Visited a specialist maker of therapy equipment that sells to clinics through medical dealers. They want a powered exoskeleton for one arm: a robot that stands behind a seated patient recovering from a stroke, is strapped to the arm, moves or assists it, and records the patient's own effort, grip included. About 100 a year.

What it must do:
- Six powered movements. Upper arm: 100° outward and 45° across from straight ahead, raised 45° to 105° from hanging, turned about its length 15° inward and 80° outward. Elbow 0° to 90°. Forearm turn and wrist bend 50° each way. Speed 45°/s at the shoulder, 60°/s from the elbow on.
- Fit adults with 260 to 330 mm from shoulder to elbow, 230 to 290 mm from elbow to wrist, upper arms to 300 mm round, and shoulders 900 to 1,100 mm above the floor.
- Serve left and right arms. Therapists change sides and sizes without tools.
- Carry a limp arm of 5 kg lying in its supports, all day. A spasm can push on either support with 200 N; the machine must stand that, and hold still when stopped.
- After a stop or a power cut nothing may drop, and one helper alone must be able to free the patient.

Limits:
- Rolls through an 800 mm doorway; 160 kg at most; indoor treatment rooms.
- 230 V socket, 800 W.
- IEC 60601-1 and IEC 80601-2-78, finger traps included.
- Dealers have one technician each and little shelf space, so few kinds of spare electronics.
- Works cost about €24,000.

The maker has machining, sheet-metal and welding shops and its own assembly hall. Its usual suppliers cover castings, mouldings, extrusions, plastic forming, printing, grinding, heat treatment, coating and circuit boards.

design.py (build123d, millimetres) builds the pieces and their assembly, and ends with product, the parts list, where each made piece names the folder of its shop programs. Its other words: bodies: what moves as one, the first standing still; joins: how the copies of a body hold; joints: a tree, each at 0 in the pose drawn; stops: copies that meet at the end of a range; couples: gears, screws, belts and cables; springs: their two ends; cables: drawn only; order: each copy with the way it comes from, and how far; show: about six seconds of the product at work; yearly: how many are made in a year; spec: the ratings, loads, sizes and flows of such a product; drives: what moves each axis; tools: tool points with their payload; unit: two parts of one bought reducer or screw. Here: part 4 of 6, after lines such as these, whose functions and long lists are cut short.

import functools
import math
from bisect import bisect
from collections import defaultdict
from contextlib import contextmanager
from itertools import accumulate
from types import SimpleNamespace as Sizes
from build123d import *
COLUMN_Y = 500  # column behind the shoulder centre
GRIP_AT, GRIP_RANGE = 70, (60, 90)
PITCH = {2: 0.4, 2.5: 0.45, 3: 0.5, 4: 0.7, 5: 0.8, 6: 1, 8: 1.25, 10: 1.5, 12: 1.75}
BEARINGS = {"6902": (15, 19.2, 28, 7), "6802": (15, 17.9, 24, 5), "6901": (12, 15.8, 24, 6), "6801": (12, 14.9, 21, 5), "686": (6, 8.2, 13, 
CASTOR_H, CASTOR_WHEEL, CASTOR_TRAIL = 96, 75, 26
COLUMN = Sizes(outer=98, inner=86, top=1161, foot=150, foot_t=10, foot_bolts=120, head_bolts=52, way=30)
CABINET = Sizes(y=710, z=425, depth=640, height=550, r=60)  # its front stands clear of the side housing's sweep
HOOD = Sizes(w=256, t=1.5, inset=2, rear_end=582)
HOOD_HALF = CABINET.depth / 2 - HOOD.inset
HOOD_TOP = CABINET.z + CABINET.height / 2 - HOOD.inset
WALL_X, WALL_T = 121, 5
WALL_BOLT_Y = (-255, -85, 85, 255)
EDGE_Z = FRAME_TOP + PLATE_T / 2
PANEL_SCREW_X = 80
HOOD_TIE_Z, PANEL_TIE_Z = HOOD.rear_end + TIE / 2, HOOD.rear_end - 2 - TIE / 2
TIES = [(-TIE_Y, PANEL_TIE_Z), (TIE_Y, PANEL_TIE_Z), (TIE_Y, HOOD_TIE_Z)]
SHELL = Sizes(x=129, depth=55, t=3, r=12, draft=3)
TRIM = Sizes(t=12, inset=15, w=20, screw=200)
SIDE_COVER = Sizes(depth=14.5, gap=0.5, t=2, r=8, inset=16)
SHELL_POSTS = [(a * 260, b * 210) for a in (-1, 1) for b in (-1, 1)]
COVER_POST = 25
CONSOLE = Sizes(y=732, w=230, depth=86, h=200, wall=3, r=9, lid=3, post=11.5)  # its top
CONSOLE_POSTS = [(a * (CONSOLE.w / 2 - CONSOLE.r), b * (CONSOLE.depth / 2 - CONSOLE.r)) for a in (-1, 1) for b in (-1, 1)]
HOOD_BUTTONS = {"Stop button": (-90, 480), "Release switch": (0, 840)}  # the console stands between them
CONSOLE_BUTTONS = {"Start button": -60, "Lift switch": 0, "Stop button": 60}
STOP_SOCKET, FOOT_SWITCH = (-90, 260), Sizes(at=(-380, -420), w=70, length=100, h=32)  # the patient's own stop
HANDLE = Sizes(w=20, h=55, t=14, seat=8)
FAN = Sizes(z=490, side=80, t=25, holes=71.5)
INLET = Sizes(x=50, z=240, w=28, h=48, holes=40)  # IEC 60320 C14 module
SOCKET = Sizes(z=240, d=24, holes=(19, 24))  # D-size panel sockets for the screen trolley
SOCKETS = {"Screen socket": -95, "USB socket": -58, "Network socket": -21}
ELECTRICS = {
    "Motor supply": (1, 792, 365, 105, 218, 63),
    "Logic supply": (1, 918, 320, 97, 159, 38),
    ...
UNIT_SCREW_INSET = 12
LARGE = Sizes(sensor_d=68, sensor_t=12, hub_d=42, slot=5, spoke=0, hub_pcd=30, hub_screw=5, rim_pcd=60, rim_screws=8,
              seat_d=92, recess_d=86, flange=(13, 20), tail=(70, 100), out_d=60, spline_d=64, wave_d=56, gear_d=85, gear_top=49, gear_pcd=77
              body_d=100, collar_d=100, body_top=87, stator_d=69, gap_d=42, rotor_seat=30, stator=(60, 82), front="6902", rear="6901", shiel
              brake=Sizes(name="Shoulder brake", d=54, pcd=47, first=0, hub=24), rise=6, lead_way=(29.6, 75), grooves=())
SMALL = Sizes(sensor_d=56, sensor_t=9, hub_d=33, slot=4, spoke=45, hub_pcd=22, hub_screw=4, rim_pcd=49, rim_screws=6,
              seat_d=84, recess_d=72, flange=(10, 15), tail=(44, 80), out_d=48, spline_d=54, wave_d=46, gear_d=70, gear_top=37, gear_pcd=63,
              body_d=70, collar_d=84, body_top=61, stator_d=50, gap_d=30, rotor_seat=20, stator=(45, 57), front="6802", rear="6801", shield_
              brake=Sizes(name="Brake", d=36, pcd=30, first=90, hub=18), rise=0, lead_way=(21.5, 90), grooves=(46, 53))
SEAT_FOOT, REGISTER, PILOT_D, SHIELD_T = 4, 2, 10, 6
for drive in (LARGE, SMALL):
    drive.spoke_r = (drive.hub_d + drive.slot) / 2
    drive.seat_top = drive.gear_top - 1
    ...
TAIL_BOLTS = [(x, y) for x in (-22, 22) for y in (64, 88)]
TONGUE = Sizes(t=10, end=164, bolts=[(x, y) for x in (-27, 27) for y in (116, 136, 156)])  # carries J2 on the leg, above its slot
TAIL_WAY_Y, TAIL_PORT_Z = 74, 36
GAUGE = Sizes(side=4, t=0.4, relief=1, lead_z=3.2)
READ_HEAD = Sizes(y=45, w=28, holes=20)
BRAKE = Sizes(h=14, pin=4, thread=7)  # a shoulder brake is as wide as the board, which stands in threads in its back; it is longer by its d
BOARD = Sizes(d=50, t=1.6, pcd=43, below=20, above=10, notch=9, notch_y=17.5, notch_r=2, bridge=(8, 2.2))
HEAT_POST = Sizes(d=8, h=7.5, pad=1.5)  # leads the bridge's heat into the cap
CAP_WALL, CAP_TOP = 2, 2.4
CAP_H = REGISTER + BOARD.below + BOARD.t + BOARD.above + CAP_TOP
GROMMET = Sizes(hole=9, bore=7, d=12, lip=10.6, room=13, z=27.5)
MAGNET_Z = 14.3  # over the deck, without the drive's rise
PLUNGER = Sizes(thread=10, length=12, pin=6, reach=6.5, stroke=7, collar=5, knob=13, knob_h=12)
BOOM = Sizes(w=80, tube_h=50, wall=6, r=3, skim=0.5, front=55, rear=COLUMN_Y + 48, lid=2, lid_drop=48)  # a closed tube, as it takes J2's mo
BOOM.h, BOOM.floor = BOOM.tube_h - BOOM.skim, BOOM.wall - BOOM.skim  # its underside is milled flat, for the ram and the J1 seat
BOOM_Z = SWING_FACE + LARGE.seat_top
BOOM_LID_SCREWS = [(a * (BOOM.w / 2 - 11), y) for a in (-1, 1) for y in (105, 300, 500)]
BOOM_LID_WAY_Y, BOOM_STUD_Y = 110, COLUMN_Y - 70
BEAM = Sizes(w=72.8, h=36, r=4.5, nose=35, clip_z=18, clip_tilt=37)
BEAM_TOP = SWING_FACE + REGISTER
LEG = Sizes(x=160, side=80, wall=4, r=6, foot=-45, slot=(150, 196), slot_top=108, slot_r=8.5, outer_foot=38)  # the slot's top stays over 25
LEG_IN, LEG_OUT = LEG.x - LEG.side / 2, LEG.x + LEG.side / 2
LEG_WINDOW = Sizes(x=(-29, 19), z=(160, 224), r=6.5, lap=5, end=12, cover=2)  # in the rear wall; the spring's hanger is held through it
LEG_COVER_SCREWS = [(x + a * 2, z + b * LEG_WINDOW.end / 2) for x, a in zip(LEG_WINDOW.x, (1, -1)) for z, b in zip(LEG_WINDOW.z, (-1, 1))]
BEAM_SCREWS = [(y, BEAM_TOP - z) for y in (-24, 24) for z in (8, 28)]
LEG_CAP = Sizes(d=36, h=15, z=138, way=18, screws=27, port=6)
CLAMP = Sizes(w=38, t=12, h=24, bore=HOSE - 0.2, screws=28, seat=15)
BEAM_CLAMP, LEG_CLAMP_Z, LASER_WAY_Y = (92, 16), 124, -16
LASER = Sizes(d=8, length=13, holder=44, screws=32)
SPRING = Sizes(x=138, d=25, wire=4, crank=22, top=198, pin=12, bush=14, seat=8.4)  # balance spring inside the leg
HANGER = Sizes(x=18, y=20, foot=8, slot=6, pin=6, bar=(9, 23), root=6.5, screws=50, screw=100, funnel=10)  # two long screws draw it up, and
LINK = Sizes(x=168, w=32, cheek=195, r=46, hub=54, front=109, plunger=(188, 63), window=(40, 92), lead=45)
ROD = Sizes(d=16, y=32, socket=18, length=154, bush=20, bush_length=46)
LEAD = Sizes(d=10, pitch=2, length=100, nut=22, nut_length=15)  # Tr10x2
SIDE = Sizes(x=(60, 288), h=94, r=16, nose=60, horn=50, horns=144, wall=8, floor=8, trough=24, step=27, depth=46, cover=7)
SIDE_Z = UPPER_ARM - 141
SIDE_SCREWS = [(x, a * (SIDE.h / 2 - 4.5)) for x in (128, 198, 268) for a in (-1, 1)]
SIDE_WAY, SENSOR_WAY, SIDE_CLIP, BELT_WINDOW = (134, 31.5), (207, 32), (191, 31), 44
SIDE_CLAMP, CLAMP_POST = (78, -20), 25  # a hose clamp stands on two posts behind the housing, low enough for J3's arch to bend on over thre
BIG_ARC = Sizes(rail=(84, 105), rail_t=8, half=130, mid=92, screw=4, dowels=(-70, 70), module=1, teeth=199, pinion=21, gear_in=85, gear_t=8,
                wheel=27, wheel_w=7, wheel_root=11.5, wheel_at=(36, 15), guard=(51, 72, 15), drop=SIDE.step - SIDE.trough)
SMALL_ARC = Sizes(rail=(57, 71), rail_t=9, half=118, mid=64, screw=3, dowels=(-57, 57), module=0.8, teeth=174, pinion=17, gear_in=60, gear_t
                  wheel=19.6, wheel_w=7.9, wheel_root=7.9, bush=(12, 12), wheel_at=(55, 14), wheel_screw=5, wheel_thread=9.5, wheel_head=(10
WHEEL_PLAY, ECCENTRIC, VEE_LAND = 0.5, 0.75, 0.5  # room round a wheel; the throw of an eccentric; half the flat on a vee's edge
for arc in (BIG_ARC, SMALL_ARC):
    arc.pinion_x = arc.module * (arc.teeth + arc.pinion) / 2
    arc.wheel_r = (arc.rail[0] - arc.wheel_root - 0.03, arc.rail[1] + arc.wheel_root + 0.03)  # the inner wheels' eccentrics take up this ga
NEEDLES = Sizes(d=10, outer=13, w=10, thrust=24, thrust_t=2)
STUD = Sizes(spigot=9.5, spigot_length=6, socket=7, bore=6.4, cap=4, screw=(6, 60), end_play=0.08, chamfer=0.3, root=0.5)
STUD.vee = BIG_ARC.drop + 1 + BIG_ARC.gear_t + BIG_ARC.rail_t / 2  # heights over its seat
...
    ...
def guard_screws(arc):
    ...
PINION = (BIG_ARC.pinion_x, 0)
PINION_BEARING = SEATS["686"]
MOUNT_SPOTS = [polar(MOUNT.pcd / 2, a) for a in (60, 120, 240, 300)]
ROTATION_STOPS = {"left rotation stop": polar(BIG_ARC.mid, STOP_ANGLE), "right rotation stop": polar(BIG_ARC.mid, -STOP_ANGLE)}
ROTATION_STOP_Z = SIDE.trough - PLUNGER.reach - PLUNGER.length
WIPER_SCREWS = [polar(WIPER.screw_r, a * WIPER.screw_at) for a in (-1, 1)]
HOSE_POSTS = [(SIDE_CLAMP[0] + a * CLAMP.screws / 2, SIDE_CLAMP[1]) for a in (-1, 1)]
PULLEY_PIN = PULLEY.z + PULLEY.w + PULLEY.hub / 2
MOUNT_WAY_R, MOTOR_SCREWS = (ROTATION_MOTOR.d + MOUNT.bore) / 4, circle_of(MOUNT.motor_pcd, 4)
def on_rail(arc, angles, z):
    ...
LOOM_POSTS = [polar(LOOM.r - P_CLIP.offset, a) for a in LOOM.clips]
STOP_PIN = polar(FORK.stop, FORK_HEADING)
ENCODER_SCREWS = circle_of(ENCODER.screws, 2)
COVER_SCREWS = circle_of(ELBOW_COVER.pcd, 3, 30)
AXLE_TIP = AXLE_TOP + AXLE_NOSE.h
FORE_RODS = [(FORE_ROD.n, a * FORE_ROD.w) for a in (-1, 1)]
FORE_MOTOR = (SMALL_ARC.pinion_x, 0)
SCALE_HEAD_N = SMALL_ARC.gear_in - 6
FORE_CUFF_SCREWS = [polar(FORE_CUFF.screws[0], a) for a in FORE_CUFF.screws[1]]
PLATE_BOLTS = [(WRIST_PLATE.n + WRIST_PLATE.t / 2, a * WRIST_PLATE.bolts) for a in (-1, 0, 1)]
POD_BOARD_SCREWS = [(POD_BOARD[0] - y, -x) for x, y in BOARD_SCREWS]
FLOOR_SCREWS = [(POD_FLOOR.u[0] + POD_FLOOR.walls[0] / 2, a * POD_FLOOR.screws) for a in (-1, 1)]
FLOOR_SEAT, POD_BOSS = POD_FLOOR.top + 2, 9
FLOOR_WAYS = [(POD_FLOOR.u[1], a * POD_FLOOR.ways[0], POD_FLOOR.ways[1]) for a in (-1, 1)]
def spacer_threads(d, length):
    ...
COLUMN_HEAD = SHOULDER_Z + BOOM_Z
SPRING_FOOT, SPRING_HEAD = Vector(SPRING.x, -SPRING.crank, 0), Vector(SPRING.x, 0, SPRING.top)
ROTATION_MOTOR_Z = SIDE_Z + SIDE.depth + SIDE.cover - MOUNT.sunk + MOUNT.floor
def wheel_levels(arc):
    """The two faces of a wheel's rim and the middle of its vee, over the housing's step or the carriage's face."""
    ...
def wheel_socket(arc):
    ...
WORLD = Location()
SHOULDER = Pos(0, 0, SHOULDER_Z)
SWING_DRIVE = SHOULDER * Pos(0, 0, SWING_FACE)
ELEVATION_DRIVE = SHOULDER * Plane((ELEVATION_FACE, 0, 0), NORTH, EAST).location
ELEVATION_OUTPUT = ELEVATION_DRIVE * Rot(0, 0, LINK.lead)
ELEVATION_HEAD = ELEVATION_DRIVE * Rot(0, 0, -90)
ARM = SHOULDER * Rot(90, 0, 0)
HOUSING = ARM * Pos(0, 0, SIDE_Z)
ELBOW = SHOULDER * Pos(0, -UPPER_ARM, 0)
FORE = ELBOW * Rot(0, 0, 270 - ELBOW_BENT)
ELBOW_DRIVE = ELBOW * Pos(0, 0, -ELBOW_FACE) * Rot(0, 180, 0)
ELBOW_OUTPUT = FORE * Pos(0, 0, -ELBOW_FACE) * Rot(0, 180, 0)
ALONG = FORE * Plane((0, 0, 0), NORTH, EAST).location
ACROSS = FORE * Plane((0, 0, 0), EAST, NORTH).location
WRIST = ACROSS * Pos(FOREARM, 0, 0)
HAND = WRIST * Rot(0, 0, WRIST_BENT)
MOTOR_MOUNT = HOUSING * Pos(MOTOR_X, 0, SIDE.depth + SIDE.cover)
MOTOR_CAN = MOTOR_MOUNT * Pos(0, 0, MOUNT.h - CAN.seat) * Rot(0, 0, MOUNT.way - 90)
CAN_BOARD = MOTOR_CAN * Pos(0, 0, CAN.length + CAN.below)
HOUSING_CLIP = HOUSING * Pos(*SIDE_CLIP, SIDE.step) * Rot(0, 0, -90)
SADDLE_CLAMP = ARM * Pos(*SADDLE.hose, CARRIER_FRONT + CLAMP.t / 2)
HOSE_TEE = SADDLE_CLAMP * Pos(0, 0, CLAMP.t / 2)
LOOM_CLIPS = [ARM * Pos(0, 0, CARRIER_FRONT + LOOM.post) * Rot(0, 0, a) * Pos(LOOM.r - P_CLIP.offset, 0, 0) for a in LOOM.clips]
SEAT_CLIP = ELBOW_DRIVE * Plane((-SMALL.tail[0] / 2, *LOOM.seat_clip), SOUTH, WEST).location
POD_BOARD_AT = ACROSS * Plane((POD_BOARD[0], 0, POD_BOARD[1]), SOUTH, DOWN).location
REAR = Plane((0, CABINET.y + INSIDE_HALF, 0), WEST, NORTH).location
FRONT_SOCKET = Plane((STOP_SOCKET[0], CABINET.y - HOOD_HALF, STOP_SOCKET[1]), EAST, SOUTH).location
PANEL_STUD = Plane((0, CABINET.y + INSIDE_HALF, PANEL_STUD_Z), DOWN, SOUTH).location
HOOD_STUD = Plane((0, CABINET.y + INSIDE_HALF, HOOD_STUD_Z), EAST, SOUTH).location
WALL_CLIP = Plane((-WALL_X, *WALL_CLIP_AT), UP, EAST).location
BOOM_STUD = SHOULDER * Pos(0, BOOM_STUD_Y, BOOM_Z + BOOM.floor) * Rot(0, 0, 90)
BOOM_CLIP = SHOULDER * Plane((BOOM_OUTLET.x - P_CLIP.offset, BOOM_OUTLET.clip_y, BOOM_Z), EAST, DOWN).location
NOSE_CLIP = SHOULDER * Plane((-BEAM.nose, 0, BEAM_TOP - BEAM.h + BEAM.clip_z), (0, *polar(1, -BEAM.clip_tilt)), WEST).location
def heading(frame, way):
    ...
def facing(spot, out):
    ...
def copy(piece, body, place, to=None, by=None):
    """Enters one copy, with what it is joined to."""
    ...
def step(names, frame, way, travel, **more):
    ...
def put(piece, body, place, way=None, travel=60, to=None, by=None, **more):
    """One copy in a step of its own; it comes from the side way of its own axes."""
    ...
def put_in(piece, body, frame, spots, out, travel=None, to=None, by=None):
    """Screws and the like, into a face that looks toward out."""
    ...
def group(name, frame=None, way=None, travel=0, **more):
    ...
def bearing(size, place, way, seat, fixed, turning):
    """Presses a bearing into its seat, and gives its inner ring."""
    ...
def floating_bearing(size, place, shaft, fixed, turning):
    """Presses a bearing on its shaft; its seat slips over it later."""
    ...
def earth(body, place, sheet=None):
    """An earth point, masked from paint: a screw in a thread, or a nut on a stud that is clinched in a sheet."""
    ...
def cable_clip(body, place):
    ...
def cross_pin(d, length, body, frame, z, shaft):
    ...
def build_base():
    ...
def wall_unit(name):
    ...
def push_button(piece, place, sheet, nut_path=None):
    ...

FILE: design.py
def build_cabinet():
    for side in (-1, 1):
        out, face = (side, 0, 0), side * (WALL_X + WALL_T)
        with group(f"{'right' if side > 0 else 'left'} wall", WORLD, out, 250):
            put("Cabinet wall", "base", Plane((min(face, side * WALL_X), CABINET.y, 0), NORTH, EAST).location)
            for name in (n for n, unit in ELECTRICS.items() if unit[0] == side):
                put(name.rstrip(" 12"), "base", wall_unit(name), UP)
                put_in("Button screw M4x10", "base", WORLD, [(face, y, z) for y, z in unit_screws(name)], out)
            if side < 0:
                cable_clip("base", WALL_CLIP)
        put_in("Cap screw M6x16", "base", WORLD, [(face, CABINET.y + y, EDGE_Z) for y in WALL_BOLT_Y], out)
    for y, z in TIES:
        put("Tie bar", "base", Plane((0, CABINET.y + y, z), NORTH, EAST).location, (math.copysign(1, y), 0, 0))
    for side in (-1, 1):
        put_in("Cap screw M6x16", "base", WORLD, [(side * (WALL_X + WALL_T), CABINET.y + y, z) for y, z in TIES], (side, 0, 0))
    console = Pos(0, CONSOLE.y, HOOD_TOP)
    with group("hood", WORLD, UP, 1200):
        hood = put("Hood", "base", Pos(0, CABINET.y, 0))
        put("Hood grommet", "base", console, UP, 15, hood, "snap")
        for piece, spot in HOOD_BUTTONS.items():
            push_button(piece, Pos(*spot, HOOD_TOP), HOOD.t)
        earth("base", HOOD_STUD, "Hood-1")
        put_in("Console post", "base", console, at_z(CONSOLE_POSTS, 0), UP)
        put_in("Button screw M5x10", "base", console, at_z(CONSOLE_POSTS, -HOOD.t), DOWN)
        put("Console", "base", console * Pos(0, 0, CONSOLE.h / 2), UP, CONSOLE.h + 20)
        with group("console lid", WORLD, UP, 70):
            put("Console lid", "base", console * Pos(0, 0, CONSOLE.h))
            for piece, x in CONSOLE_BUTTONS.items():
                push_button(piece, console * Pos(x, 0, CONSOLE.h + CONSOLE.lid), CONSOLE.lid)
        put_in("Button screw M5x10", "base", console, at_z(CONSOLE_POSTS, CONSOLE.h + CONSOLE.lid), UP)
    put_in("Button screw M5x10", "base", WORLD, [(a * PANEL_SCREW_X, CABINET.y - HOOD_HALF, EDGE_Z) for a in (-1, 1)], SOUTH)
    push_button("Stop socket", FRONT_SOCKET, HOOD.t, [[0, 45, 0], [0, 0, 165], [0, CABINET.depth, 0]])  # its nut comes from the open rear, over the PC
    handle = REAR * Pos(0, HOOD_TIE_Z, HOOD.t)
    put("Push handle", "base", handle, UP)
    put_in("Cap screw M5x25", "base", handle, [(a * PANEL_SCREW_X, 0, HANDLE.seat) for a in (-1, 1)], UP, 80)
    with group("rear panel", WORLD, NORTH, 120):
        put("Rear panel", "base", REAR)
        put("Fan", "base", REAR * Pos(0, FAN.z, 0) * Rot(180, 0, 0), UP)
        put_in("Button screw M4x10", "base", REAR, at_z(FAN_SCREWS, HOOD.t), UP)
        put("Mains inlet", "base", REAR * Pos(INLET.x, INLET.z, HOOD.t), UP, 80)
        put_in("Button screw M3x8", "base", REAR, at_z(INLET_SCREWS, HOOD.t + 3), UP)
        for piece, x in SOCKETS.items():
            put(piece, "base", REAR * Pos(x, SOCKET.z, HOOD.t), UP)
        put_in("Button screw M3x8", "base", REAR, at_z(SOCKET_SCREWS, HOOD.t + 2), UP)
        put_in("Nut M3", "base", REAR, at_z(INLET_SCREWS + SOCKET_SCREWS, 0), DOWN, 70)
        earth("base", PANEL_STUD, "Rear panel-1")
    put_in("Button screw M5x10", "base", REAR, [(a * PANEL_SCREW_X, z, HOOD.t) for a in (-1, 1) for z in (EDGE_Z, PANEL_TIE_Z)], UP)
    for side in (-1, 1):
        flank = Plane((side * SHELL.x, CABINET.y, CABINET.z), (0, side, 0), (side, 0, 0)).location
        put_in("Spacer M5x55", "base", flank, at_z(SHELL_POSTS, WALL_X + WALL_T - SHELL.x), UP)
        shell = put("Side shell", "base", flank, UP, 80)
        put_in("Spacer M5x25", "base", flank, at_z(SHELL_POSTS, SHELL.depth), UP)
        put("Trim", "base", flank * Pos(0, 0, SHELL.depth), UP, 60, shell, "glue")
        for out, spot in TRIM_SCREWS.items():
            put_in("Button screw M4x10", "base", flank * Pos(0, 0, SHELL.depth), [spot], out)
        put("Side cover", "base", flank * Pos(0, 0, SHELL.depth + TRIM.t + SIDE_COVER.gap), UP)
        put_in("Button screw M5x10", "base", flank, at_z(SHELL_POSTS, SHELL.depth + COVER_POST + SIDE_COVER.t), UP)
    put("Foot switch", "base", Pos(*FOOT_SWITCH.at), UP)


def build_drive(joint, kind, s, frame, output, head, fixed, moving):
    """One joint drive, from its motor housing outward; head is the frame of its end shield and cap. Gives the two parts of its reducer, wave generator and output."""
    rotor = f"{joint} rotor"
    housing = put(f"{kind} motor housing", fixed, frame)
    front = bearing(s.front, frame * Pos(0, 0, s.gear_top), UP, housing, fixed, rotor)
    put(f"{kind} stator", fixed, frame, UP, 50, housing, "glue")
    with group(rotor, frame, UP, 90):
        shaft = put(f"{kind} rotor shaft", rotor, frame, to=front, by="press")
        put(f"{kind} rotor", rotor, frame, UP, 70, shaft, "glue")
        floating_bearing(s.rear, frame * Pos(0, 0, s.rear_top - BEARINGS[s.rear][3]), shaft, fixed, rotor)
        put("Encoder magnet", rotor, frame * Pos(0, 0, s.deck + s.rise + MAGNET_Z), UP, 20, shaft, "glue")
    put(f"{kind} wave spring", fixed, frame * Pos(0, 0, s.rear_top), UP)
    put(f"{kind} end shield", fixed, head, UP)
    put_in("Cap screw M3x10", fixed, frame, at_z(shield_screws(s), s.shield_top - 3.2), UP)
    deck = head * Pos(0, 0, s.deck)
    put(f"{s.brake.name} hub", rotor, frame * Pos(0, 0, s.deck), UP)
    cross_pin(2, 16, rotor, frame, s.deck + BRAKE.pin, shaft)
    put(s.brake.name, fixed, deck, UP)
    deck *= Pos(0, 0, s.rise)
    put_in(f"Cap screw M3x{25 if s is LARGE else 20}", fixed, deck, at_z(brake_screws(s), BRAKE.h), UP)
    foot = BRAKE.h if s is LARGE else 0
    put_in(f"Spacer M3x{BOARD.below - foot}", fixed, deck, at_z(BOARD_SCREWS, foot), UP)
    put("Driver board", fixed, deck * Pos(0, 0, BOARD.below), UP)
    put_in("Spacer M3x10", fixed, deck, at_z(BOARD_SCREWS, BOARD.below + BOARD.t), UP)
    cap = head * Pos(0, 0, s.shield_top)
    with group(f"{joint} cap", cap, UP, 60):
        name = put(f"{kind} cap", fixed, cap)
        if s is LARGE:
            roof = cap * Pos(*BOARD.bridge, CAP_H + s.rise - CAP_TOP)
            heat_post = put("Heat post", fixed, roof, DOWN)
            put_in("Button screw M3x6", fixed, roof, [(0, 0, CAP_TOP)], UP)
            put("Gap pad", fixed, roof * Pos(0, 0, -HEAT_POST.h), DOWN, 40, heat_post, "glue")
    put_in("Button screw M3x8", fixed, cap, at_z(BOARD_SCREWS, CAP_H + s.rise), UP)
    put_in("Grommet" if s is LARGE else "Cord grip", fixed, cap, [(0, s.cap_d / 2, GROMMET.z + s.rise)], NORTH, 15, name, "snap")
    wave = put(f"{kind} wave generator", rotor, frame, DOWN)
    cross_pin(3, 20, rotor, frame, s.wave_pin, shaft)
    flexspline = copy(f"{kind} reducer output", moving, output)
    step([copy(f"{kind} reducer housing", fixed, frame), flexspline], frame, DOWN, 60)
    put(f"{joint.capitalize()} seat", fixed, frame, DOWN)
    put_in("Cap screw M{}x{}".format(*s.gear_screw), fixed, frame, at_z(gear_screws(s), s.flange[0]), DOWN, 70)
    with group(f"{joint} torque sensor", output, DOWN, 60):  # gauged, wired, sealed and calibrated with dead weights on the bench
        sensor = put(f"{kind} torque sensor", moving, output)
        put_in("Strain gauge", moving, output, at_z(gauge_spots(s), GAUGE.relief), DOWN, 15, sensor, "glue")
    put_in(f"Cap screw M{s.hub_screw}x{16 if s is LARGE else 10}", moving, output, at_z(circle_of(s.hub_pcd, 6), GAUGE.relief + s.hub_screw), DOWN)
    if s is LARGE:
        put("Encoder ring", moving, output * Pos(0, 0, SEAT_FOOT + 0.5), DOWN, 20, sensor, "glue")
        put("Read head", fixed, frame, DOWN)
        put_in("Cap screw M3x10", fixed, frame, [(a * READ_HEAD.holes / 2, READ_HEAD.y + 4, SEAT_FOOT + 4) for a in (-1, 1)], DOWN)
    return [wave, flexspline]


def plunger(name, body, place, pulled=0):
    """An index plunger, whose pin is a body of its own."""
    stop_pins[name] = Sizes(on=body, place=place, pulled=pulled, pair=[copy("Plunger body", body, place), copy("Plunger pin", name, place * Pos(0, 0, pulled))])
    step(stop_pins[name].pair, place, UP, 80)


def laser(place):
    holder = put("Laser holder", "shoulder link", place, UP)
    put_in("Cap screw M3x8", "shoulder link", place, at_z(circle_of(LASER.screws, 2), 4.5), UP)
    put("Laser", "shoulder link", place * Pos(0, 0, 1), UP, 25, holder, "glue")


def clamp(body, place):
    for turn, way in ((180, SOUTH), (0, NORTH)):
        put("Hose clamp", body, place * Pos(0, CLAMP.h / 2, 0) * Rot(0, 0, turn), way, 30)
    put_in("Cap screw M4x20", body, place, [(a * CLAMP.screws / 2, CLAMP.seat, 0) for a in (-1, 1)], NORTH, 60)


def build_shoulder():
    boom = SHOULDER * Pos(0, 0, BOOM_Z)
    name = put("Boom", "boom", boom, UP)
    put("Boom bush", "boom", boom * Pos(0, COLUMN_Y, BOOM.floor), UP, 60, name, "press")
    put_in("Cap screw M8x20", "boom", boom, at_z(RAM_BOLTS, BOOM.floor), UP, 70)
    with group("swing drive", WORLD, SOUTH, 120):
        units["swing"] = build_drive("swing", "Shoulder", LARGE, SWING_DRIVE, SWING_DRIVE, SWING_DRIVE, "boom", "shoulder link")
        for (name, spot), pulled in zip(EARS.items(), (0, PLUNGER.stroke)):
            plunger(name, "boom", SWING_DRIVE * Pos(*spot, EAR_TOP), pulled)
    put_in("Cap screw M6x25", "boom", boom, at_z(TAIL_BOLTS, BOOM.floor), UP, 80)
    earth("boom", BOOM_STUD)
    cable_clip("boom", BOOM_CLIP)
    lid = put("Boom lid", "boom", boom * Pos(0, 0, BOOM.h), UP)
    put_in("Button screw M3x8", "boom", boom, at_z(BOOM_LID_SCREWS, BOOM.h + BOOM.lid), UP)
    put_in("Grommet", "boom", boom, [(0, BOOM_LID_WAY_Y, BOOM.h + BOOM.lid)], UP, 15, lid, "snap")
    under = BEAM_TOP - BEAM.h
    put("Shoulder beam", "shoulder link", SHOULDER * Pos(0, 0, under), DOWN)
    put_in("Cap screw M4x16", "shoulder link", SWING_DRIVE, at_z(rim_screws(LARGE), -7), DOWN, 60)
    laser(SHOULDER * Plane((0, 0, under), NORTH, DOWN).location)
    cable_clip("shoulder link", NOSE_CLIP)
    leg = put("Shoulder leg", "shoulder link", SHOULDER * Pos(LEG.x, 0, 0), EAST, 90)
    put_in("Button screw M6x16", "shoulder link", SHOULDER, [(LEG_OUT, y, z) for y, z in BEAM_SCREWS], EAST)
    link = ARM * Pos(LINK.x, 0, 0)
    with group("elevation drive", WORLD, DOWN, 320):
        units["elevation"] = build_drive("elevation", "Shoulder", LARGE, ELEVATION_DRIVE, ELEVATION_OUTPUT, ELEVATION_HEAD, "shoulder link", "arm link")
        put("Cable elbow", "shoulder link", ELEVATION_DRIVE * Plane((0, LARGE.tail[1], TAIL_PORT_Z), UP, NORTH).location, UP, 20)
        name = put("Arm link", "arm link", link, WEST)
        put_in("Cap screw M4x16", "arm link", ELEVATION_DRIVE, at_z(rim_screws(LARGE), -7), DOWN, 70)
        plunger("elevation stop", "arm link", ARM * Pos(LINK.plunger[0], 0, LINK.plunger[1]) * Rot(0, 0, 30))
        for a in (-1, 1):
            put("Rod bush", "arm link", link * Pos(0, a * ROD.y, LINK.front - ROD.bush_length), UP, 70, name, "press")
        put("Lead nut", "arm link", link * Pos(0, 0, LINK.front - LEAD.nut_length), UP, 30, name, "glue")
        put_in("Set screw M4x5", "arm link", link, [(-LINK.w / 2, 0, LINK.front - LEAD.nut_length / 2)], WEST, 20)
        crank = SHOULDER * facing((LINK.x - LINK.w / 2, -SPRING.crank, 0), WEST)
        put("Spring pin", "arm link", crank, UP)
        put("Spring bush", "arm link", crank * Pos(0, 0, CRANK_SHOULDER + 0.2), UP)
        put("Balance spring", "shoulder link", SHOULDER * Plane(SPRING_FOOT, EAST, SPRING_HEAD - SPRING_FOOT).location, WEST)
        put("Washer M8", "arm link", crank * Pos(0, 0, CRANK_SHOULDER + SPRING.seat), UP)
        put("Button screw M8x30", "arm link", crank * Pos(0, 0, CRANK_SHOULDER + SPRING.seat + 1.6), UP)
        hanger = put("Spring hanger", "shoulder link", SHOULDER * Pos(SPRING_HEAD), UP)
        put("Dowel 6x18", "shoulder link", SHOULDER * facing(SPRING_HEAD - (HANGER.x / 2, 0, 0), EAST), UP, 30, hanger, "press")
    put_in("Cap screw M6x12", "shoulder link", SHOULDER, [(LEG_OUT - LEG.wall, y, z) for y, z in TONGUE.bolts], WEST, 100)
    # The spring goes in slack, with its hanger 39 lower, behind the leg's window. It is held there, in sight, while these screws are started; they then draw it up
    put_in("Draw screw", "shoulder link", SHOULDER, [(SPRING.x, y, BEAM_TOP - 7) for _, y in HANGER_SCREWS], UP, HANGER.screw + 15)
    window = SHOULDER * Plane((LEG.x, LEG.side / 2 + LEG_WINDOW.cover, 0), EAST, SOUTH).location
    put("Leg cover", "shoulder link", window, DOWN)
    put_in("Button screw M3x6", "shoulder link", window, at_z(LEG_COVER_SCREWS, 0), DOWN)
    cap = SHOULDER * Plane((LEG_OUT + TONGUE.t, 0, LEG_CAP.z), UP, EAST).location
    put("Cable bush", "shoulder link", cap * Pos(0, 0, -TONGUE.t), UP, 25, leg, "press")
    name = put("Leg cap", "shoulder link", cap, UP)
    put_in("Cable bush", "shoulder link", cap, [(0, -LEG_CAP.d / 2, LEG_CAP.port)], SOUTH, 15, name, "press")
    put_in("Cap screw M3x12", "shoulder link", cap, at_z(circle_of(LEG_CAP.screws, 2), 6), UP)
    laser(SHOULDER * Plane((LEG_IN, 0, 0), UP, WEST).location)
    clamp("shoulder link", SHOULDER * Plane((*BEAM_CLAMP, under), SOUTH, EAST).location)
    clamp("shoulder link", SHOULDER * Plane((LEG_IN, 0, LEG_CLAMP_Z), NORTH, UP).location)


SHORT_DOWEL = f"Dowel {ROTATION_PIN.d}x{ROTATION_PIN.length}"


def wheel_on_stud(name, body, place, aside=None):
    """An inner one slides onto the vee from the side, and then takes its bush from behind."""
    eccentric, back = bool(aside), place * Pos(0, 0, -SIDE.trough)
    with group(name, path=[aside] * eccentric + [heading(place, (0, 0, 70))]):
        put("Wheel stud", body, place)
        put("Thrust cage", body, place * Pos(0, 0, STUD.race), UP, 20)
        put("Needle cage", body, place * Pos(0, 0, STUD.race + NEEDLES.thrust_t), UP, 20)
        put("Large wheel", body, place * Pos(0, 0, STUD.vee), UP, 20)
        put("Thrust cage", body, place * Pos(0, 0, STUD.vee + NEEDLES.w / 2), UP, 20)
        put("Wheel cap", body, place * Pos(0, 0, STUD.top), UP, 20)
        put_in("Sunk screw M{}x{}".format(*STUD.screw), body, place, [(0, 0, STUD.top + STUD.cap)], UP, 70)
    if eccentric:
        put("Eccentric bush", body, back * Pos(0, ECCENTRIC, 0), DOWN, 40)
    else:
        put_in("Washer M6", body, back, [(0, 0, 0)], DOWN, 20)
    put_in("Nut M6", body, back, [(0, 0, -STUD_BUSH.flange_t if eccentric else -1.6)], DOWN, 20)


def guide(joint, arc, fixed, moving, frame):
    """Sector and rail on their dowels, between four wheels. J3's ring slides into its outer wheels; each of J5's wheels slides onto the vee, and is screwed fast from behind."""
    shrouded, wheels = arc is BIG_ARC, [frame * place for place in wheel_places(arc)]
    gear = frame * Pos(0, 0, 1 - SHROUD.t * shrouded)
    if shrouded:
        for side, place in zip(("lower", "upper"), wheels[2:]):
            wheel_on_stud(f"{side} outer wheel", fixed, place)
    with group(f"{joint.lower()} guide rail", path=[heading(frame, way) for way in [(-SHROUD.aside, 0, 0)] * shrouded + [(0, 0, 60)]]):
        toothed = put(f"{joint} sector", moving, gear)
        put_in(f"Dowel {arc.screw}x{24 if shrouded else 18}", moving, gear, on_rail(arc, arc.dowels, 0.5), UP, 30, toothed, "press")
        if shrouded:
            put_in(SHORT_DOWEL, moving, gear, on_rail(arc, [0], ROTATION_PIN.length - ROTATION_PIN.out), DOWN, 30, toothed, "press")
            put("Tooth shroud", moving, gear * Pos(0, 0, -SHROUD.t), DOWN, 30, toothed, "glue")
            put("Tooth shroud", moving, gear * Pos(0, 0, arc.gear_t), UP)
        else:
            put("Scale strip", moving, gear, UP, 30, toothed, "glue")
        put(f"{joint} rail", moving, frame * Pos(0, 0, 1 + arc.gear_t), UP)
    asides = [heading(frame, Vector(*spot).normalized() * (2 if k > 1 else -2)) for k, spot in enumerate(wheel_spots(arc))]
    if shrouded:
        for side, place, aside in zip(("lower", "upper"), wheels, asides):
            wheel_on_stud(f"{side} inner wheel", fixed, place, aside)
    else:
        for k, (place, aside) in enumerate(zip(wheels, asides)):
            put(f"Small {'fixed' if k > 1 else 'eccentric'} wheel", fixed, place, path=[aside, heading(frame, (0, 0, 40))])
        put_in("Small shoulder screw", fixed, frame, wheel_screws(arc), DOWN)
    put(f"{joint} wheel guard", fixed, frame * Pos(0, 0, -arc.drop), UP)
    put_in("Cap screw M3x12", fixed, frame, at_z(guard_screws(arc), 5 - arc.drop), UP)


def build_upper_arm():
    body, rods = "side housing", [(LINK.x, a * ROD.y) for a in (-1, 1)]
    pinion, cover, lead = HOUSING * Pos(*PINION), HOUSING * Pos(0, 0, SIDE.depth), HOUSING * Pos(LINK.x, 0, 0) * Rot(0, 0, 90)
    with group("side housing", ARM, UP, 180):
        housing = put("Side housing", body, HOUSING)
        for spot in rods:
            put("Upper arm rod", body, HOUSING * Pos(*spot, ROD.socket - ROD.length), DOWN)
        put_in("Button screw M10x20", body, HOUSING, at_z(rods, SIDE.trough), UP, 60)
        put_in("Grommet", body, HOUSING, at_z([SIDE_WAY, SENSOR_WAY], 0), DOWN, 15, housing, "snap")
        rear = bearing("686", pinion * Pos(0, 0, SIDE.floor - PINION_BEARING[3]), UP, housing, body, "pinion")
        put("Flanged bush 10", body, lead * Pos(0, 0, SIDE.floor), UP, 50, housing, "press")
        screw = put("Lead screw", "length knob", lead, UP, 170)
        with group("pinion", ARM, UP, 70):
            shaft = put("Pinion shaft", "pinion", pinion, to=rear, by="press")
            put("Large pulley", "pinion", ARM * Pos(*PINION, PULLEY.z), DOWN)
            cross_pin(2.5, 16, "pinion", pinion, PULLEY_PIN - SIDE_Z, shaft)
            floating_bearing("686", cover * Pos(*PINION), shaft, body, "pinion")
        put("Encoder magnet", "pinion", pinion * Pos(0, 0, -2), DOWN, 20, shaft, "glue")
        put("Shaft encoder", body, pinion * Plane((0, 0, 0), EAST, DOWN).location, UP)
        put_in("Cap screw M3x10", body, pinion, at_z(ENCODER_SCREWS, -ENCODER.flange_t), DOWN, 60)
        put("Belt", body, ARM * Pos(*PINION, PULLEY.z + 1), UP)
        cable_clip(body, HOUSING_CLIP)
        guide("Shoulder", BIG_ARC, body, "guide", HOUSING * Pos(0, 0, SIDE.step))
        for a in (-1, 1):
            entry = HOUSING * Pos(0, 0, SIDE.step) * Rot(0, 0, a * WIPER.at)
            with group(f"{'upper' if a > 0 else 'lower'} wiper", path=[heading(entry, (12, 0, 0)), heading(entry, (0, 0, 40))]):
                name = put("Tooth wiper", body, entry)
                put("Gear brush", body, entry, DOWN, 20, name, "glue")
            put_in("Cap screw M3x12", body, entry, at_z(WIPER_SCREWS, WIPER.seat), UP)
        for (name, spot), pulled in zip(ROTATION_STOPS.items(), (0, PLUNGER.stroke)):
            plunger(name, body, HOUSING * facing((*spot, ROTATION_STOP_Z), DOWN), pulled)
        put_in(f"Spacer M4x{CLAMP_POST}", body, HOUSING, at_z(HOSE_POSTS, 0), DOWN)
        with group("side housing cover", ARM, UP, 70):
            name = put("Side housing cover", body, cover)
            put("Flanged bush 8", body, cover * Pos(LINK.x, 0, 0) * Rot(180, 0, 0), UP, 30, name, "press")
            put("Motor mount", body, MOTOR_MOUNT, UP)
            put_in("Button screw M3x14", body, MOTOR_MOUNT, at_z(MOUNT_SPOTS, -SIDE.cover), DOWN)
            motor = ARM * Pos(MOTOR_X, 0, ROTATION_MOTOR_Z) * Rot(180, 0, 0)
            spindle = copy("Rotation gearmotor shaft", "rotation motor", motor)
            step([copy("Rotation gearmotor", body, motor), spindle], ARM, UP, 90)
            put_in("Sunk screw M3x10", body, MOTOR_MOUNT, at_z(MOTOR_SCREWS, -MOUNT.sunk), DOWN)
            pulley = ARM * Pos(MOTOR_X, 0, PULLEY.z)
            put("Small pulley", "rotation motor", pulley, DOWN)
            cross_pin(2.5, 16, "rotation motor", pulley, PULLEY_PIN - PULLEY.z, spindle)
        put_in("Sunk screw M3x14", body, cover, at_z(SIDE_SCREWS, SIDE.cover), UP)
        knob = lead * Pos(0, 0, SIDE.depth + SIDE.cover + 1)
        put("Star knob", "length knob", knob, UP)
        cross_pin(3, 18, "length knob", knob, 6, screw)
        put_in("Window cap", body, HOUSING, [(MOTOR_X, 0, 0)], DOWN, 20, housing, "snap")
        put("Motor can", body, MOTOR_CAN, UP, 110)
        put_in("Set screw M4x6", body, MOTOR_MOUNT, [(0, -CAN.d / 2 - 6, MOUNT.h - CAN.seat / 2 - 1)], SOUTH, 20)
        put_in("Spacer M3x8", body, CAN_BOARD, at_z(BOARD_SCREWS, -CAN.below), UP)
        put("Driver board", body, CAN_BOARD, UP)
        put_in("Spacer M3x10", body, CAN_BOARD, at_z(BOARD_SCREWS, BOARD.t), UP)
        put("Motor can cap", body, MOTOR_CAN * Pos(0, 0, CAN.length - REGISTER), UP)
        put_in("Button screw M3x8", body, CAN_BOARD, at_z(BOARD_SCREWS, BOARD.t + BOARD.above + CAP_TOP), UP)
    put_in("Button screw M10x20", body, HOUSING, at_z(rods, ROD.socket - ROD.length), DOWN, 100)
    clamp(body, HOUSING * Plane((*SIDE_CLAMP, -CLAMP_POST), EAST, NORTH).location)


def cuff(limb, size, body, place, frame, screws, screw, dowels=()):
    with group(f"{limb.lower()} cuff", place, UP, 90):
        shell = put(f"{limb} cuff", body, place)
        if dowels:
            put_in(SHORT_DOWEL, body, frame, dowels, DOWN, 50, shell, "press")
        put(f"{limb} pad", body, place, UP, 90, shell, "glue")
        put(f"{limb} strap", body, place * Pos(0, 0, size.strap[0]), to=shell, by="tie", in_place="wound")
    put_in(screw, body, frame, screws, UP)

def build_elbow():
    carrier, front = ARM * Pos(0, 0, CARRIER_Z), ARM * Pos(0, 0, CARRIER_FRONT)
    bracket, upper = ELBOW * Pos(0, 0, BRACKET.foot), FORE * Pos(0, 0, FORK.inner)
    with group("elbow", ARM, UP, 120):
        name = put("Guide carrier", "guide", carrier)
        put_in(SHORT_DOWEL, "guide", front, at_z(CUFF_SENSOR.dowels, -CUFF_SENSOR.dowel_depth), UP, 30, name, "press")
        put("Cuff sensor", "guide", front, UP)
        put_in("Cap screw M4x16", "guide", front, at_z(CUFF_SENSOR.base, 8), UP)
        cuff("Upper arm", UPPER_CUFF, "guide", carrier, front, at_z(CUFF_SENSOR.top, CUFF_SENSOR.t + UPPER_CUFF.flange[2]), "Button screw M5x20",
             at_z(CUFF_SENSOR.dowels, CUFF_SENSOR.t + CUFF_SENSOR.dowel_depth))
        with group("elbow drive", ARM, UP, 60):
            units["elbow"] = build_drive("elbow", "Elbow", SMALL, ELBOW_DRIVE, ELBOW_OUTPUT, ELBOW_DRIVE, "guide", "fork")
            with group("lower fork", FORE, UP, 40):
                lower = put("Lower fork plate", "fork", FORE * Pos(0, 0, -FORK.inner - FORK.t))
                put("Forearm block", "fork", ALONG, NORTH)
                for u in (BLOCK.u[1] - BLOCK.guide, BLOCK.u[1] - FORE_ROD.bush_length):
                    bushes = [copy("Forearm bush", "fork", ALONG * Pos(*spot, u), "Forearm block-1", "press") for spot in FORE_RODS]
                    step(bushes, ALONG, DOWN if u < THUMB_U else UP, 60)
                put_in("Sunk screw M6x20", "fork", FORE, at_z(FORK_SCREWS, -FORK.inner - FORK.t), DOWN)
            put_in("Sunk screw M4x12", "fork", FORE, at_z(rim_screws(SMALL), -FORK.inner), UP)
            put("Fork pad", "fork", FORE * Pos(0, 0, -FORK.inner), UP, 40, lower, "glue")
            with group("upper fork", FORE, UP, 40):
                plate = put("Upper fork plate", "fork", upper)
                axle = put("Elbow axle", "fork", upper, DOWN, 50, plate, "press")
                put("Encoder magnet", "fork", upper * Pos(0, 0, AXLE_TIP - AXLE_NOSE.seat), UP, 20, axle, "glue")
                put(f"Dowel {FORK.pin}x14", "fork", upper * Pos(*STOP_PIN), UP, 30, plate, "press")
                put("Fork pad", "fork", upper * Pos(0, 0, -FORK.pad), DOWN, 40, plate, "glue")
            put_in("Button screw M6x20", "fork", upper, at_z(FORK_SCREWS, FORK.t), UP)  # left loose until the bracket is screwed fast, so that the bearing sets the plate
        put_in("Cap screw M5x16", "guide", carrier, [(x, -y, 5.2) for x, y in BRACKET_BOLTS], DOWN)
        put("Hose saddle", "guide", front, UP)
        put_in("Cap screw M4x16", "guide", front, at_z(SADDLE.screws, CLAMP.t - 4), UP)
        with group("elbow bracket", WORLD, UP, 60):
            name = put("Elbow bracket", "guide", bracket)
            bearing("6902", bracket, DOWN, name, "guide", "fork")
            put("Shaft encoder", "guide", bracket * Pos(0, 0, BRACKET.t), UP)
            put_in("Cap screw M3x10", "guide", bracket, at_z(ENCODER_SCREWS, BRACKET.t + ENCODER.flange_t), UP, 60)
            put("Encoder cover", "guide", bracket * Pos(0, 0, BRACKET.t), UP)
            put_in("Cap screw M3x16", "guide", bracket, at_z(COVER_SCREWS, 3.5), DOWN)
        put_in("Cap screw M5x16", "guide", carrier, at_z(BRACKET_BOLTS, 5.2), DOWN)
    put_in("Cap screw M4x30", "guide", carrier, on_rail(BIG_ARC, FRONT_SCREWS, CARRIER.t - 4), UP, 35)
    put_in("Cap screw M4x20", "guide", ARM, on_rail(BIG_ARC, BACK_SCREWS, GEAR_Z + 4.5), DOWN)
    put_in("Cap screw M4x25", "guide", ARM, on_rail(BIG_ARC, STOP_SCREWS, GEAR_Z - SHROUD.t), DOWN)
    clamp("fork", upper * Plane((*FORK_CLAMP, FORK.t), NORTH, EAST).location)
    put_in(f"Spacer M4x{LOOM.post}", "guide", front, at_z(LOOM_POSTS, 0), UP)
    for place in (*LOOM_CLIPS, SEAT_CLIP):
        cable_clip("guide", place)
    put("Hose clamp", "guide", SADDLE_CLAMP, NORTH, 30)
    put_in("Cap screw M4x12", "guide", SADDLE_CLAMP, [(a * CLAMP.screws / 2, CLAMP.seat - CLAMP.h / 2, 0) for a in (-1, 1)], NORTH, 40)
    put("Hose tee", "guide", HOSE_TEE, UP, 30)
    put_in("Button screw M4x10", "guide", HOSE_TEE, [(*TEE.screw, TEE.tab)], UP)


def build_forearm():
    body, arc = "carriage", SMALL_ARC
    carriage, ring = ALONG * Pos(0, 0, CARRIAGE.u), ALONG * Pos(0, 0, WRIST_RING.u)
    plate, bar = WRIST * Pos(0, 0, WRIST_PLATE.n), HAND * Pos(0, 0, HAND_BAR.n)
    with group("forearm unit", ALONG, UP, 150):
        put("Forearm carriage", body, carriage)
        for spot in FORE_RODS:
            put("Forearm rod", body, carriage * Pos(*spot, FORE_ROD.socket - FORE_ROD.length), DOWN)
        put_in("Sunk screw M6x16", body, carriage, at_z(FORE_RODS, CARRIAGE.t), UP)
        motor = carriage * Pos(*FORE_MOTOR, CARRIAGE.motor_seat)
        spindle = copy("Forearm gearmotor shaft", "forearm motor", motor)
        step([copy("Forearm gearmotor", body, motor), spindle], ALONG, DOWN, 40)
        put_in("Cap screw M2x6", body, motor, at_z(circle_of(CARRIAGE.motor_pcd, 3, 60), CARRIAGE.t - CARRIAGE.motor_seat - 2.2), UP)
        put("Sleeve", body, ALONG, EAST)
        for a in (-1, 1):
            put_in("Button screw M3x8", body, carriage, [(n, a * SLEEVE.half, CARRIAGE.t / 2) for n in SLEEVE.screws], (0, a, 0))
        put("Forearm pinion", "forearm motor", ALONG * Pos(*FORE_MOTOR, SMALL_GEAR_U), UP, 30, spindle, "glue")
        put("Scale head", body, carriage * Pos(SCALE_HEAD_N, 0, CARRIAGE.t), UP)
        put_in("Cap screw M3x8", body, carriage, [(SCALE_HEAD_N, 0, CARRIAGE.t + 2.5)], UP)
        guide("Forearm", arc, body, "wrist ring", carriage * Pos(0, 0, CARRIAGE.t))
        put("Pinion guard", body, carriage * Pos(0, 0, CARRIAGE.t), UP, 30)
        put_in("Cap screw M2x6", body, carriage, at_z(PINION_GUARD.screws, CARRIAGE.t + 3), UP)
        with group("wrist", ALONG, UP, 60):
            put("Wrist ring", "wrist ring", ring)
            put("Wrist plate", "wrist ring", plate, EAST)
            put_in("Cap screw M4x12", "wrist ring", ring, at_z(PLATE_BOLTS, 4.2), DOWN)
            seat = Pos(0, 0, WRIST_PLATE.n + WRIST_PLATE.t - WRIST_DRIVE.sunk)
            step([copy("Wrist actuator", "wrist ring", WRIST * seat), copy("Wrist actuator flange", "hand", HAND * seat)], WRIST, UP, 50)
            put_in("Sunk screw M3x10", "wrist ring", plate, at_z(circle_of(WRIST_DRIVE.pcd, 4, 45), 0), DOWN)
        put_in("Cap screw M3x16", "wrist ring", ring, on_rail(arc, WRIST_RING.screws, WRIST_RING.t - WRIST_RING.sunk), UP, 25)
        put_in("Cap screw M3x20", "wrist ring", ALONG, on_rail(arc, WRIST_RING.stops, SMALL_GEAR_U), DOWN)
        with group("pod", ACROSS, UP, 60):
            pod = put("Pod", "wrist ring", ACROSS)
            put_in("Insert M3", "wrist ring", ACROSS, at_z(POD_SCREWS, WRIST_PLATE.n + WRIST_PLATE.t) + at_z(POD_BOARD_SCREWS, POD_BOARD[1]), DOWN, 50, pod, "press")  # melted in
            put("Driver board", "wrist ring", POD_BOARD_AT, UP)
            put_in("Button screw M3x6", "wrist ring", POD_BOARD_AT, at_z(BOARD_SCREWS, BOARD.t), UP)
            with group("pod floor", ACROSS, DOWN, 60):
                floor = put("Pod floor", "wrist ring", ACROSS)
                put_in("Grommet", "wrist ring", ACROSS, FLOOR_WAYS, EAST, 15, floor, "snap")
            put_in("Tapping screw 2.2x6.5", "wrist ring", ACROSS, at_z(FLOOR_SCREWS, FLOOR_SEAT), UP)
        put_in("Cap screw M3x12", "wrist ring", ACROSS, at_z(POD_SCREWS, WRIST_PLATE.n + 3.5), DOWN)
        face = ring * Pos(0, 0, WRIST_RING.t)
        cuff("Forearm", FORE_CUFF, "wrist ring", face, face, at_z(FORE_CUFF_SCREWS, FORE_CUFF.flange[2]), "Button screw M3x12")
        with group("hand bar", HAND, DOWN, 14):
            name = put("Hand bar", "hand", bar)
            put(f"Dowel {WRIST_RING.pin}x14", "hand", bar * Pos(WRIST_PLATE.stop, 0, 0), UP, 30, name, "press")
        put_in("Cap screw M3x10", "hand", bar, at_z(circle_of(WRIST_DRIVE.out_pcd, 4, 45), 3.5), DOWN)
        grip = bar * Pos(GRIP_AT, 0, 0) * Rot(180, 0, 0)
        with group("grip", grip, UP, 60):
            core = put("Grip core", "hand", grip)
            put("Grip ring", "hand", grip, DOWN, 20)
            put_in("Cap screw M3x8", "hand", grip, [(-GRIP.key, 0, 0)], DOWN)
        put_in("Washer M6", "hand", bar, [(GRIP_AT, 0, HAND_BAR.t - 5)], UP)
        put_in("Button screw M6x16", "hand", bar, [(GRIP_AT, 0, HAND_BAR.t - 5 + 1.6)], UP)  # set so that the grip just slides; the ring then clamps it
        put("Grip sleeve", "hand", grip, UP, 120, core, "glue")
    for spot in FORE_RODS:
        put("Washer M6", body, carriage * Pos(*spot, FORE_ROD.socket - FORE_ROD.length - 1.6), DOWN, 25)
    put_in("Button screw M6x12", body, carriage, at_z(FORE_RODS, FORE_ROD.socket - FORE_ROD.length - 1.6), DOWN, 25)
    for name, a in THUMB_SCREWS.items():
        put_in("Thumb screw", name, ALONG, [(FORE_ROD.n, a * (SLEEVE.half + 1.5), THUMB_U)], (0, a, 0))


# Every screw in the drives and on the arm is set with medium threadlocker; "glue" between metals is retaining compound.
units, stop_pins = {}, {}
for build in (build_base, build_cabinet, build_shoulder, build_upper_arm, build_elbow, build_forearm):
    build()


# ================================================================ materials, bought units, cables
ALU, SILVER, STEEL = "aluminium 6061-T6", "anodised aluminium", "mild steel S235"
MADE = {
    "Side rail": (STEEL, "light grey paint"), "Cross rail": (STEEL, "light grey paint"), "Castor pad": (STEEL, "light grey paint"), "Base plate": (STEEL, "light grey paint"),
    "Cabinet wall": (STEEL, "zinc steel"), "Tie bar": (ALU, "aluminium"), "Hood": ("steel DC01", "#d8c000 paint"), "Rear panel": ("steel DC01", "white paint"),
    "Side shell": ("ABS", "#dcdce4 plastic"), "Trim": ("acrylic", "#26223c plastic"), "Side cover": ("ABS", "#b8b8bc plastic"),
    "Console": ("aluminium 6063-T6", "white paint"), "Console lid": ("aluminium 5052-H32", "white paint"), "Console post": (ALU, "aluminium"),
    "Boom": (ALU, SILVER), "Boom lid": ("aluminium 5052-H32", SILVER), "Shoulder beam": (ALU, SILVER), "Shoulder leg": ("aluminium 6063-T6", SILVER),
    "Leg cover": ("aluminium 5052-H32", SILVER), "Leg cap": (ALU, SILVER), "Laser holder": (ALU, SILVER), "Hose clamp": (ALU, SILVER),
    "Spring hanger": ("steel C45", "blackened steel"), "Spring pin": ("steel C45", "blackened steel"), "Heat post": (ALU, "aluminium"),
    "Swing seat": (ALU, SILVER), "Elevation seat": (ALU, SILVER), "Elbow seat": (ALU, SILVER),
    **{f"{kind} {piece}": made for kind in ("Shoulder", "Elbow") for piece, made in (
        ("motor housing", (ALU, SILVER)), ("end shield", (ALU, SILVER)), ("cap", (ALU, SILVER)),
        ("rotor shaft", ("stainless steel 303", "steel")), ("torque sensor", ("aluminium 7075-T6", "aluminium")))},
    "Driver board": ("FR4", "green"),
    "Arm link": (ALU, SILVER), "Rod bush": ("phosphor bronze", "bronze"), "Upper arm rod": ("hardened shaft steel", "steel"),
    "Side housing": (ALU, SILVER), "Side housing cover": (ALU, SILVER), "Motor mount": (ALU, SILVER), "Motor can": (ALU, SILVER), "Motor can cap": (ALU, SILVER),
    "Shoulder wheel guard": ("PA12", "dark grey plastic"), "Forearm wheel guard": ("PA12", "dark grey plastic"), "Pinion guard": ("PA12", "dark grey plastic"), "Fork pad": ("foam", "black foam"),
    "Pinion shaft": ("alloy steel 42CrMo4", "steel"), "Shoulder sector": ("steel C45", "blackened steel"), "Shoulder rail": ("tool steel O1", "blackened steel"),
    "Large wheel": ("bearing steel 100Cr6", "steel"), "Wheel stud": ("bearing steel 100Cr6", "steel"), "Wheel cap": ("bearing steel 100Cr6", "steel"), "Eccentric bush": ("steel C45", "blackened steel"),
    "Tooth shroud": ("aluminium 5052-H32", "#55565a anodised aluminium"), "Tooth wiper": ("PA12", "light grey plastic"),
    "Guide carrier": (ALU, "#55565a anodised aluminium"), "Hose saddle": (ALU, "#55565a anodised aluminium"), "Upper arm cuff": (ALU, SILVER), "Upper arm pad": ("foam", "black foam"),
    "Elbow bracket": (ALU, SILVER), "Encoder cover": (ALU, SILVER), "Elbow axle": ("stainless steel 303", "steel"),
    "Lower fork plate": (ALU, "dark grey anodised aluminium"), "Upper fork plate": (ALU, SILVER), "Forearm block": (ALU, "dark grey anodised aluminium"),
    "Forearm rod": ("hardened shaft steel", "steel"), "Forearm carriage": (ALU, SILVER), "Forearm pinion": ("alloy steel 42CrMo4", "steel"),
    "Forearm sector": ("steel C45", "blackened steel"), "Forearm rail": ("bearing steel 100Cr6", "steel"),
    "Wrist ring": (ALU, SILVER), "Wrist plate": (ALU, SILVER), "Hand bar": (ALU, SILVER), "Grip core": (ALU, SILVER),
    "Forearm cuff": ("PA12", "light grey plastic"), "Forearm pad": ("foam", "black foam"),
    "Sleeve": ("PA12", "white paint"), "Pod": ("PA12", "white paint"), "Pod floor": ("PA12", "white plastic"),
}
STANDARDS = {"Cap screw": "ISO4762", "Button screw": "ISO7380", "Sunk screw": "ISO10642", "Set screw": "ISO4026", "Tapping screw": "TAPPING", "Clinch stud": "STUD", "Dowel": "ISO2338", "Washer": "ISO7089", "Nut": "ISO4032"}


def threads(d, spots, out, depth, male=False, pitch=None):
    return [{"male": male, "d": d, "pitch": pitch or PITCH[d], "from": list(spot), "to": list(Vector(spot) - Vector(out) * depth)} for spot in spots]


def unit(name, material, finish, grams, *tapped_holes):
    return {"bought": name, "material": material, "finish": finish, "grams": grams, **({"threads": sum(tapped_holes, [])} if tapped_holes else {})}


def spacer(d, length, grams):
    stud, depth = spacer_threads(d, length)
    return unit(f"hex spacer M{d} x {length}, male-female", "brass", "nickel", grams, threads(d, [(0, 0, 0)], UP, stud, True), threads(d, [(0, 0, length)], UP, depth))


def cabinet_unit(name, what, finish, grams):
    h = ELECTRICS[name][4]
    return unit(what, "steel" if grams > 500 else "PC", finish, grams, threads(4, [(0, a * (h / 2 - UNIT_SCREW_INSET), 0) for a in (-1, 1)], DOWN, 9))


def drive_units(kind, s, reducer, motor, grams):
    return {
        f"{kind} reducer housing": unit(reducer, "steel", "steel", grams[0]),
        f"{kind} reducer output": unit(reducer, "steel", "steel", grams[1], threads(s.hub_screw, at_z(circle_of(s.hub_pcd, 6), s.sensor_t), DOWN, s.sensor_t - 1.5)),
        f"{kind} wave generator": unit(reducer, "steel", "steel", grams[2]),
        f"{kind} wave spring": unit(f"bearing preload wave spring for a {BEARINGS[s.rear][2]} bore, free height 1.6, 90 N at 0.8", "spring steel", "steel", 0.5),
        f"{kind} stator": unit(motor, "steel", "copper", grams[3]),
        f"{kind} rotor": unit(motor, "steel", "nickel", grams[4]),
    }


def guide_units(size, arc, radial, axial, grams):
    wheel = lambda bush, offset: unit(f"vee guide wheel size 1, {arc.wheel} x {arc.wheel_w}, on a sealed double-row ball bearing, {radial} N radial, {axial} N axial, {bush} bush tapped M{arc.wheel_screw}", "steel", "steel", grams[0],
                                      threads(arc.wheel_screw, [(0, offset, wheel_socket(arc))], DOWN, wheel_levels(arc)[2] - wheel_socket(arc)))
    return {
        f"{size} fixed wheel": wheel("concentric", 0), f"{size} eccentric wheel": wheel("eccentric", ECCENTRIC),
        f"{size} shoulder screw": unit("shoulder screw ISO 7379 {} x {}".format(*arc.shoulder), "steel", "blackened steel", grams[1], threads(arc.wheel_screw, [(0, 0, -arc.shoulder[1])], UP, arc.wheel_thread, True)),
    }


COLUMN_UNIT = "lifting column with self-locking lead screw and cable way, 300 stroke, 1500 N, 24 V 100 W"
CASTOR_UNIT, LEAD_UNIT = "braked swivel castor 75, M12 stem, 80 kg", "lead screw Tr10x2 with machined end and bronze nut"
SHOULDER_BRAKE_UNIT, BRAKE_UNIT = "spring-applied brake 54 x 20 with three M3 in its back, 1.6 N m, 42 V 6 W", "spring-applied brake 36 mm, 0.4 N m, 42 V 4 W"
ROTATION_UNIT = "brushless servo motor 32 mm, 48 V 100 W, 0.1 N m at 1.3 A, with 28:1 gearhead, 0.4 N m brake and absolute rotor encoder, SSI"
FOREARM_UNIT = "brushless servo motor 22 mm, 48 V 40 W, 0.043 N m at 0.9 A, with 16:1 gearhead and absolute rotor encoder, SSI"
WRIST_UNIT = "servo actuator 50 mm, 48 V 50 W, 5 N m, strain wave 100:1, with CAN driver and 120 ohm terminator, torque-off input, motor and output encoders"
PLUNGER_UNIT = "index plunger M10 x 1 with rest position, hardened pin 6, stroke 7"
BOUGHT = {
    "Castor fork": unit(CASTOR_UNIT, "steel", "zinc steel", 420, threads(12, [(0, 0, CASTOR_H)], DOWN, 15, True)),
    "Castor wheel": unit(CASTOR_UNIT, "TPU", "grey plastic", 130),
    "Tube plug": unit("ribbed tube plug 60 x 40", "LDPE", "black plastic", 12),
    "Column tube": unit(COLUMN_UNIT, "aluminium", "#8c8aa4 paint", 9500),
    "Column rim": unit(COLUMN_UNIT, "acetal (POM)", "black plastic", 20),
    "Column ram": unit(COLUMN_UNIT, "aluminium", SILVER, 4000, threads(8, at_z(square_of(COLUMN.head_bolts), COLUMN_HEAD), UP, 18)),
    "Isolating transformer": unit("medical isolating transformer 230 V 1000 VA, toroidal, with inrush limiter and thermal fuse", "steel", "black plastic", 8200),
    "Motor supply": cabinet_unit("Motor supply", "medical power supply 48 V 600 W, set to 45 V", "aluminium", 1500),
    "Logic supply": cabinet_unit("Logic supply", "medical power supply 24 V 200 W", "aluminium", 650),
    "Shunt regulator": cabinet_unit("Shunt regulator", "shunt regulator 50 V, 100 W", "aluminium", 520),
    "Column controller": cabinet_unit("Column controller", "column motor controller 24 V 8 A, CAN", "grey plastic", 450),
    "Control PC": cabinet_unit("Control PC", "fanless industrial PC 24 V 30 W, two terminated CAN ports, digital inputs", "black paint", 1900),
    "Safety relay": cabinet_unit("Safety relay", "dual-channel safety relay 24 V with feedback loop, four NO and two NC contacts", "yellow plastic", 280),
    "Contactor": cabinet_unit("Contactor 1", "DC contactor 48 V 20 A, 200 A making, with mirror contact, coil 24 V", "grey plastic", 380),
    "Release supply": cabinet_unit("Release supply", "buffered supply 24 V in, isolated 48 V 1 A out, set to 45 V, with sealed lead battery 12 V 1.2 Ah, charger and fuse", "grey paint", 950),
    "Terminal block": cabinet_unit("Terminal block", "fused terminal block 8 way 20 A, T2.5A for each of six drives, T1A for the safe line", "grey plastic", 140),
    "Fan": unit("fan 80 x 25, 24 V 2 W", "PBT-GF30", "black plastic", 80, threads(4, at_z(square_of(FAN.holes), 0), DOWN, FAN.t)),
    "Mains inlet": unit("IEC C14 inlet with switch, two fuses T6.3A and medical filter, 250 V", "PA6", "black plastic", 110),
    **{piece: unit(f"{kind} panel socket, D size", "zinc", "nickel", 30) for piece, kind in zip(SOCKETS, ("HDMI", "USB", "isolated RJ45"))},
    "Release switch": unit("selector switch 22 mm with guard collar, two positions, maintained, two NO contacts and one NC, 48 V", "PC", "blue plastic", 45, threads(22, [(0, 0, 0)], UP, 14, True, 1)),
    "Lift switch": unit("selector switch 22 mm, up and down, spring return, 24 V", "PC", "black plastic", 35, threads(22, [(0, 0, 0)], UP, 14, True, 1)),
    "Stop socket": unit("locking panel socket 22 mm with its plug, four poles, 24 V", "PA6", "black plastic", 25, threads(22, [(0, 0, 0)], UP, 14, True, 1)),
    "Foot switch": unit("foot switch, two NC contacts, 24 V", "ABS", "yellow plastic", 220),
    "Push handle": unit("bridge handle, 160 centres, for M5", "PA6-GF30", "black plastic", 90),
    "Stop button": unit("emergency stop button 22 mm, two NC contacts, 24 V", "PC", "red plastic", 50, threads(22, [(0, 0, 0)], UP, 14, True, 1)),
    "Start button": unit("push button 22 mm, one NO contact, 24 V", "PC", "green plastic", 35, threads(22, [(0, 0, 0)], UP, 14, True, 1)),
    "Button nut": unit("panel nut M22 x 1", "PA6", "black plastic", 2, threads(22, [(0, 0, 0)], DOWN, 6, pitch=1)),
    "Spacer M3x6": spacer(3, 6, 1.1), "Spacer M3x8": spacer(3, 8, 1.4), "Spacer M3x10": spacer(3, 10, 1.7), "Spacer M3x20": spacer(3, 20, 3.5),
    "Spacer M4x25": spacer(4, 25, 8.5), "Spacer M5x25": spacer(5, 25, 11), "Spacer M5x55": spacer(5, 55, 25),
    **drive_units("Shoulder", LARGE, "strain wave reducer size 25, 160:1, with sealed crossed-roller bearing", "frameless brushless motor 69 x 22, 48 V, low-speed winding, 0.6 N m at 2.1 A", (520, 380, 110, 260, 70)),
    **drive_units("Elbow", SMALL, "strain wave reducer size 20, 120:1, with sealed crossed-roller bearing", "frameless brushless motor 50 x 12, 48 V, low-speed winding, 0.3 N m at 1.4 A", (280, 200, 70, 80, 22)),
    "Brake": unit(BRAKE_UNIT, "steel", "blackened steel", 70), "Brake hub": unit(BRAKE_UNIT, "steel", "steel", 9),
    "Shoulder brake": unit(SHOULDER_BRAKE_UNIT, "steel", "blackened steel", 270, threads(3, at_z(BOARD_SCREWS, BRAKE.h + LARGE.rise), UP, BRAKE.thread)),
    "Shoulder brake hub": unit(SHOULDER_BRAKE_UNIT, "steel", "steel", 18),
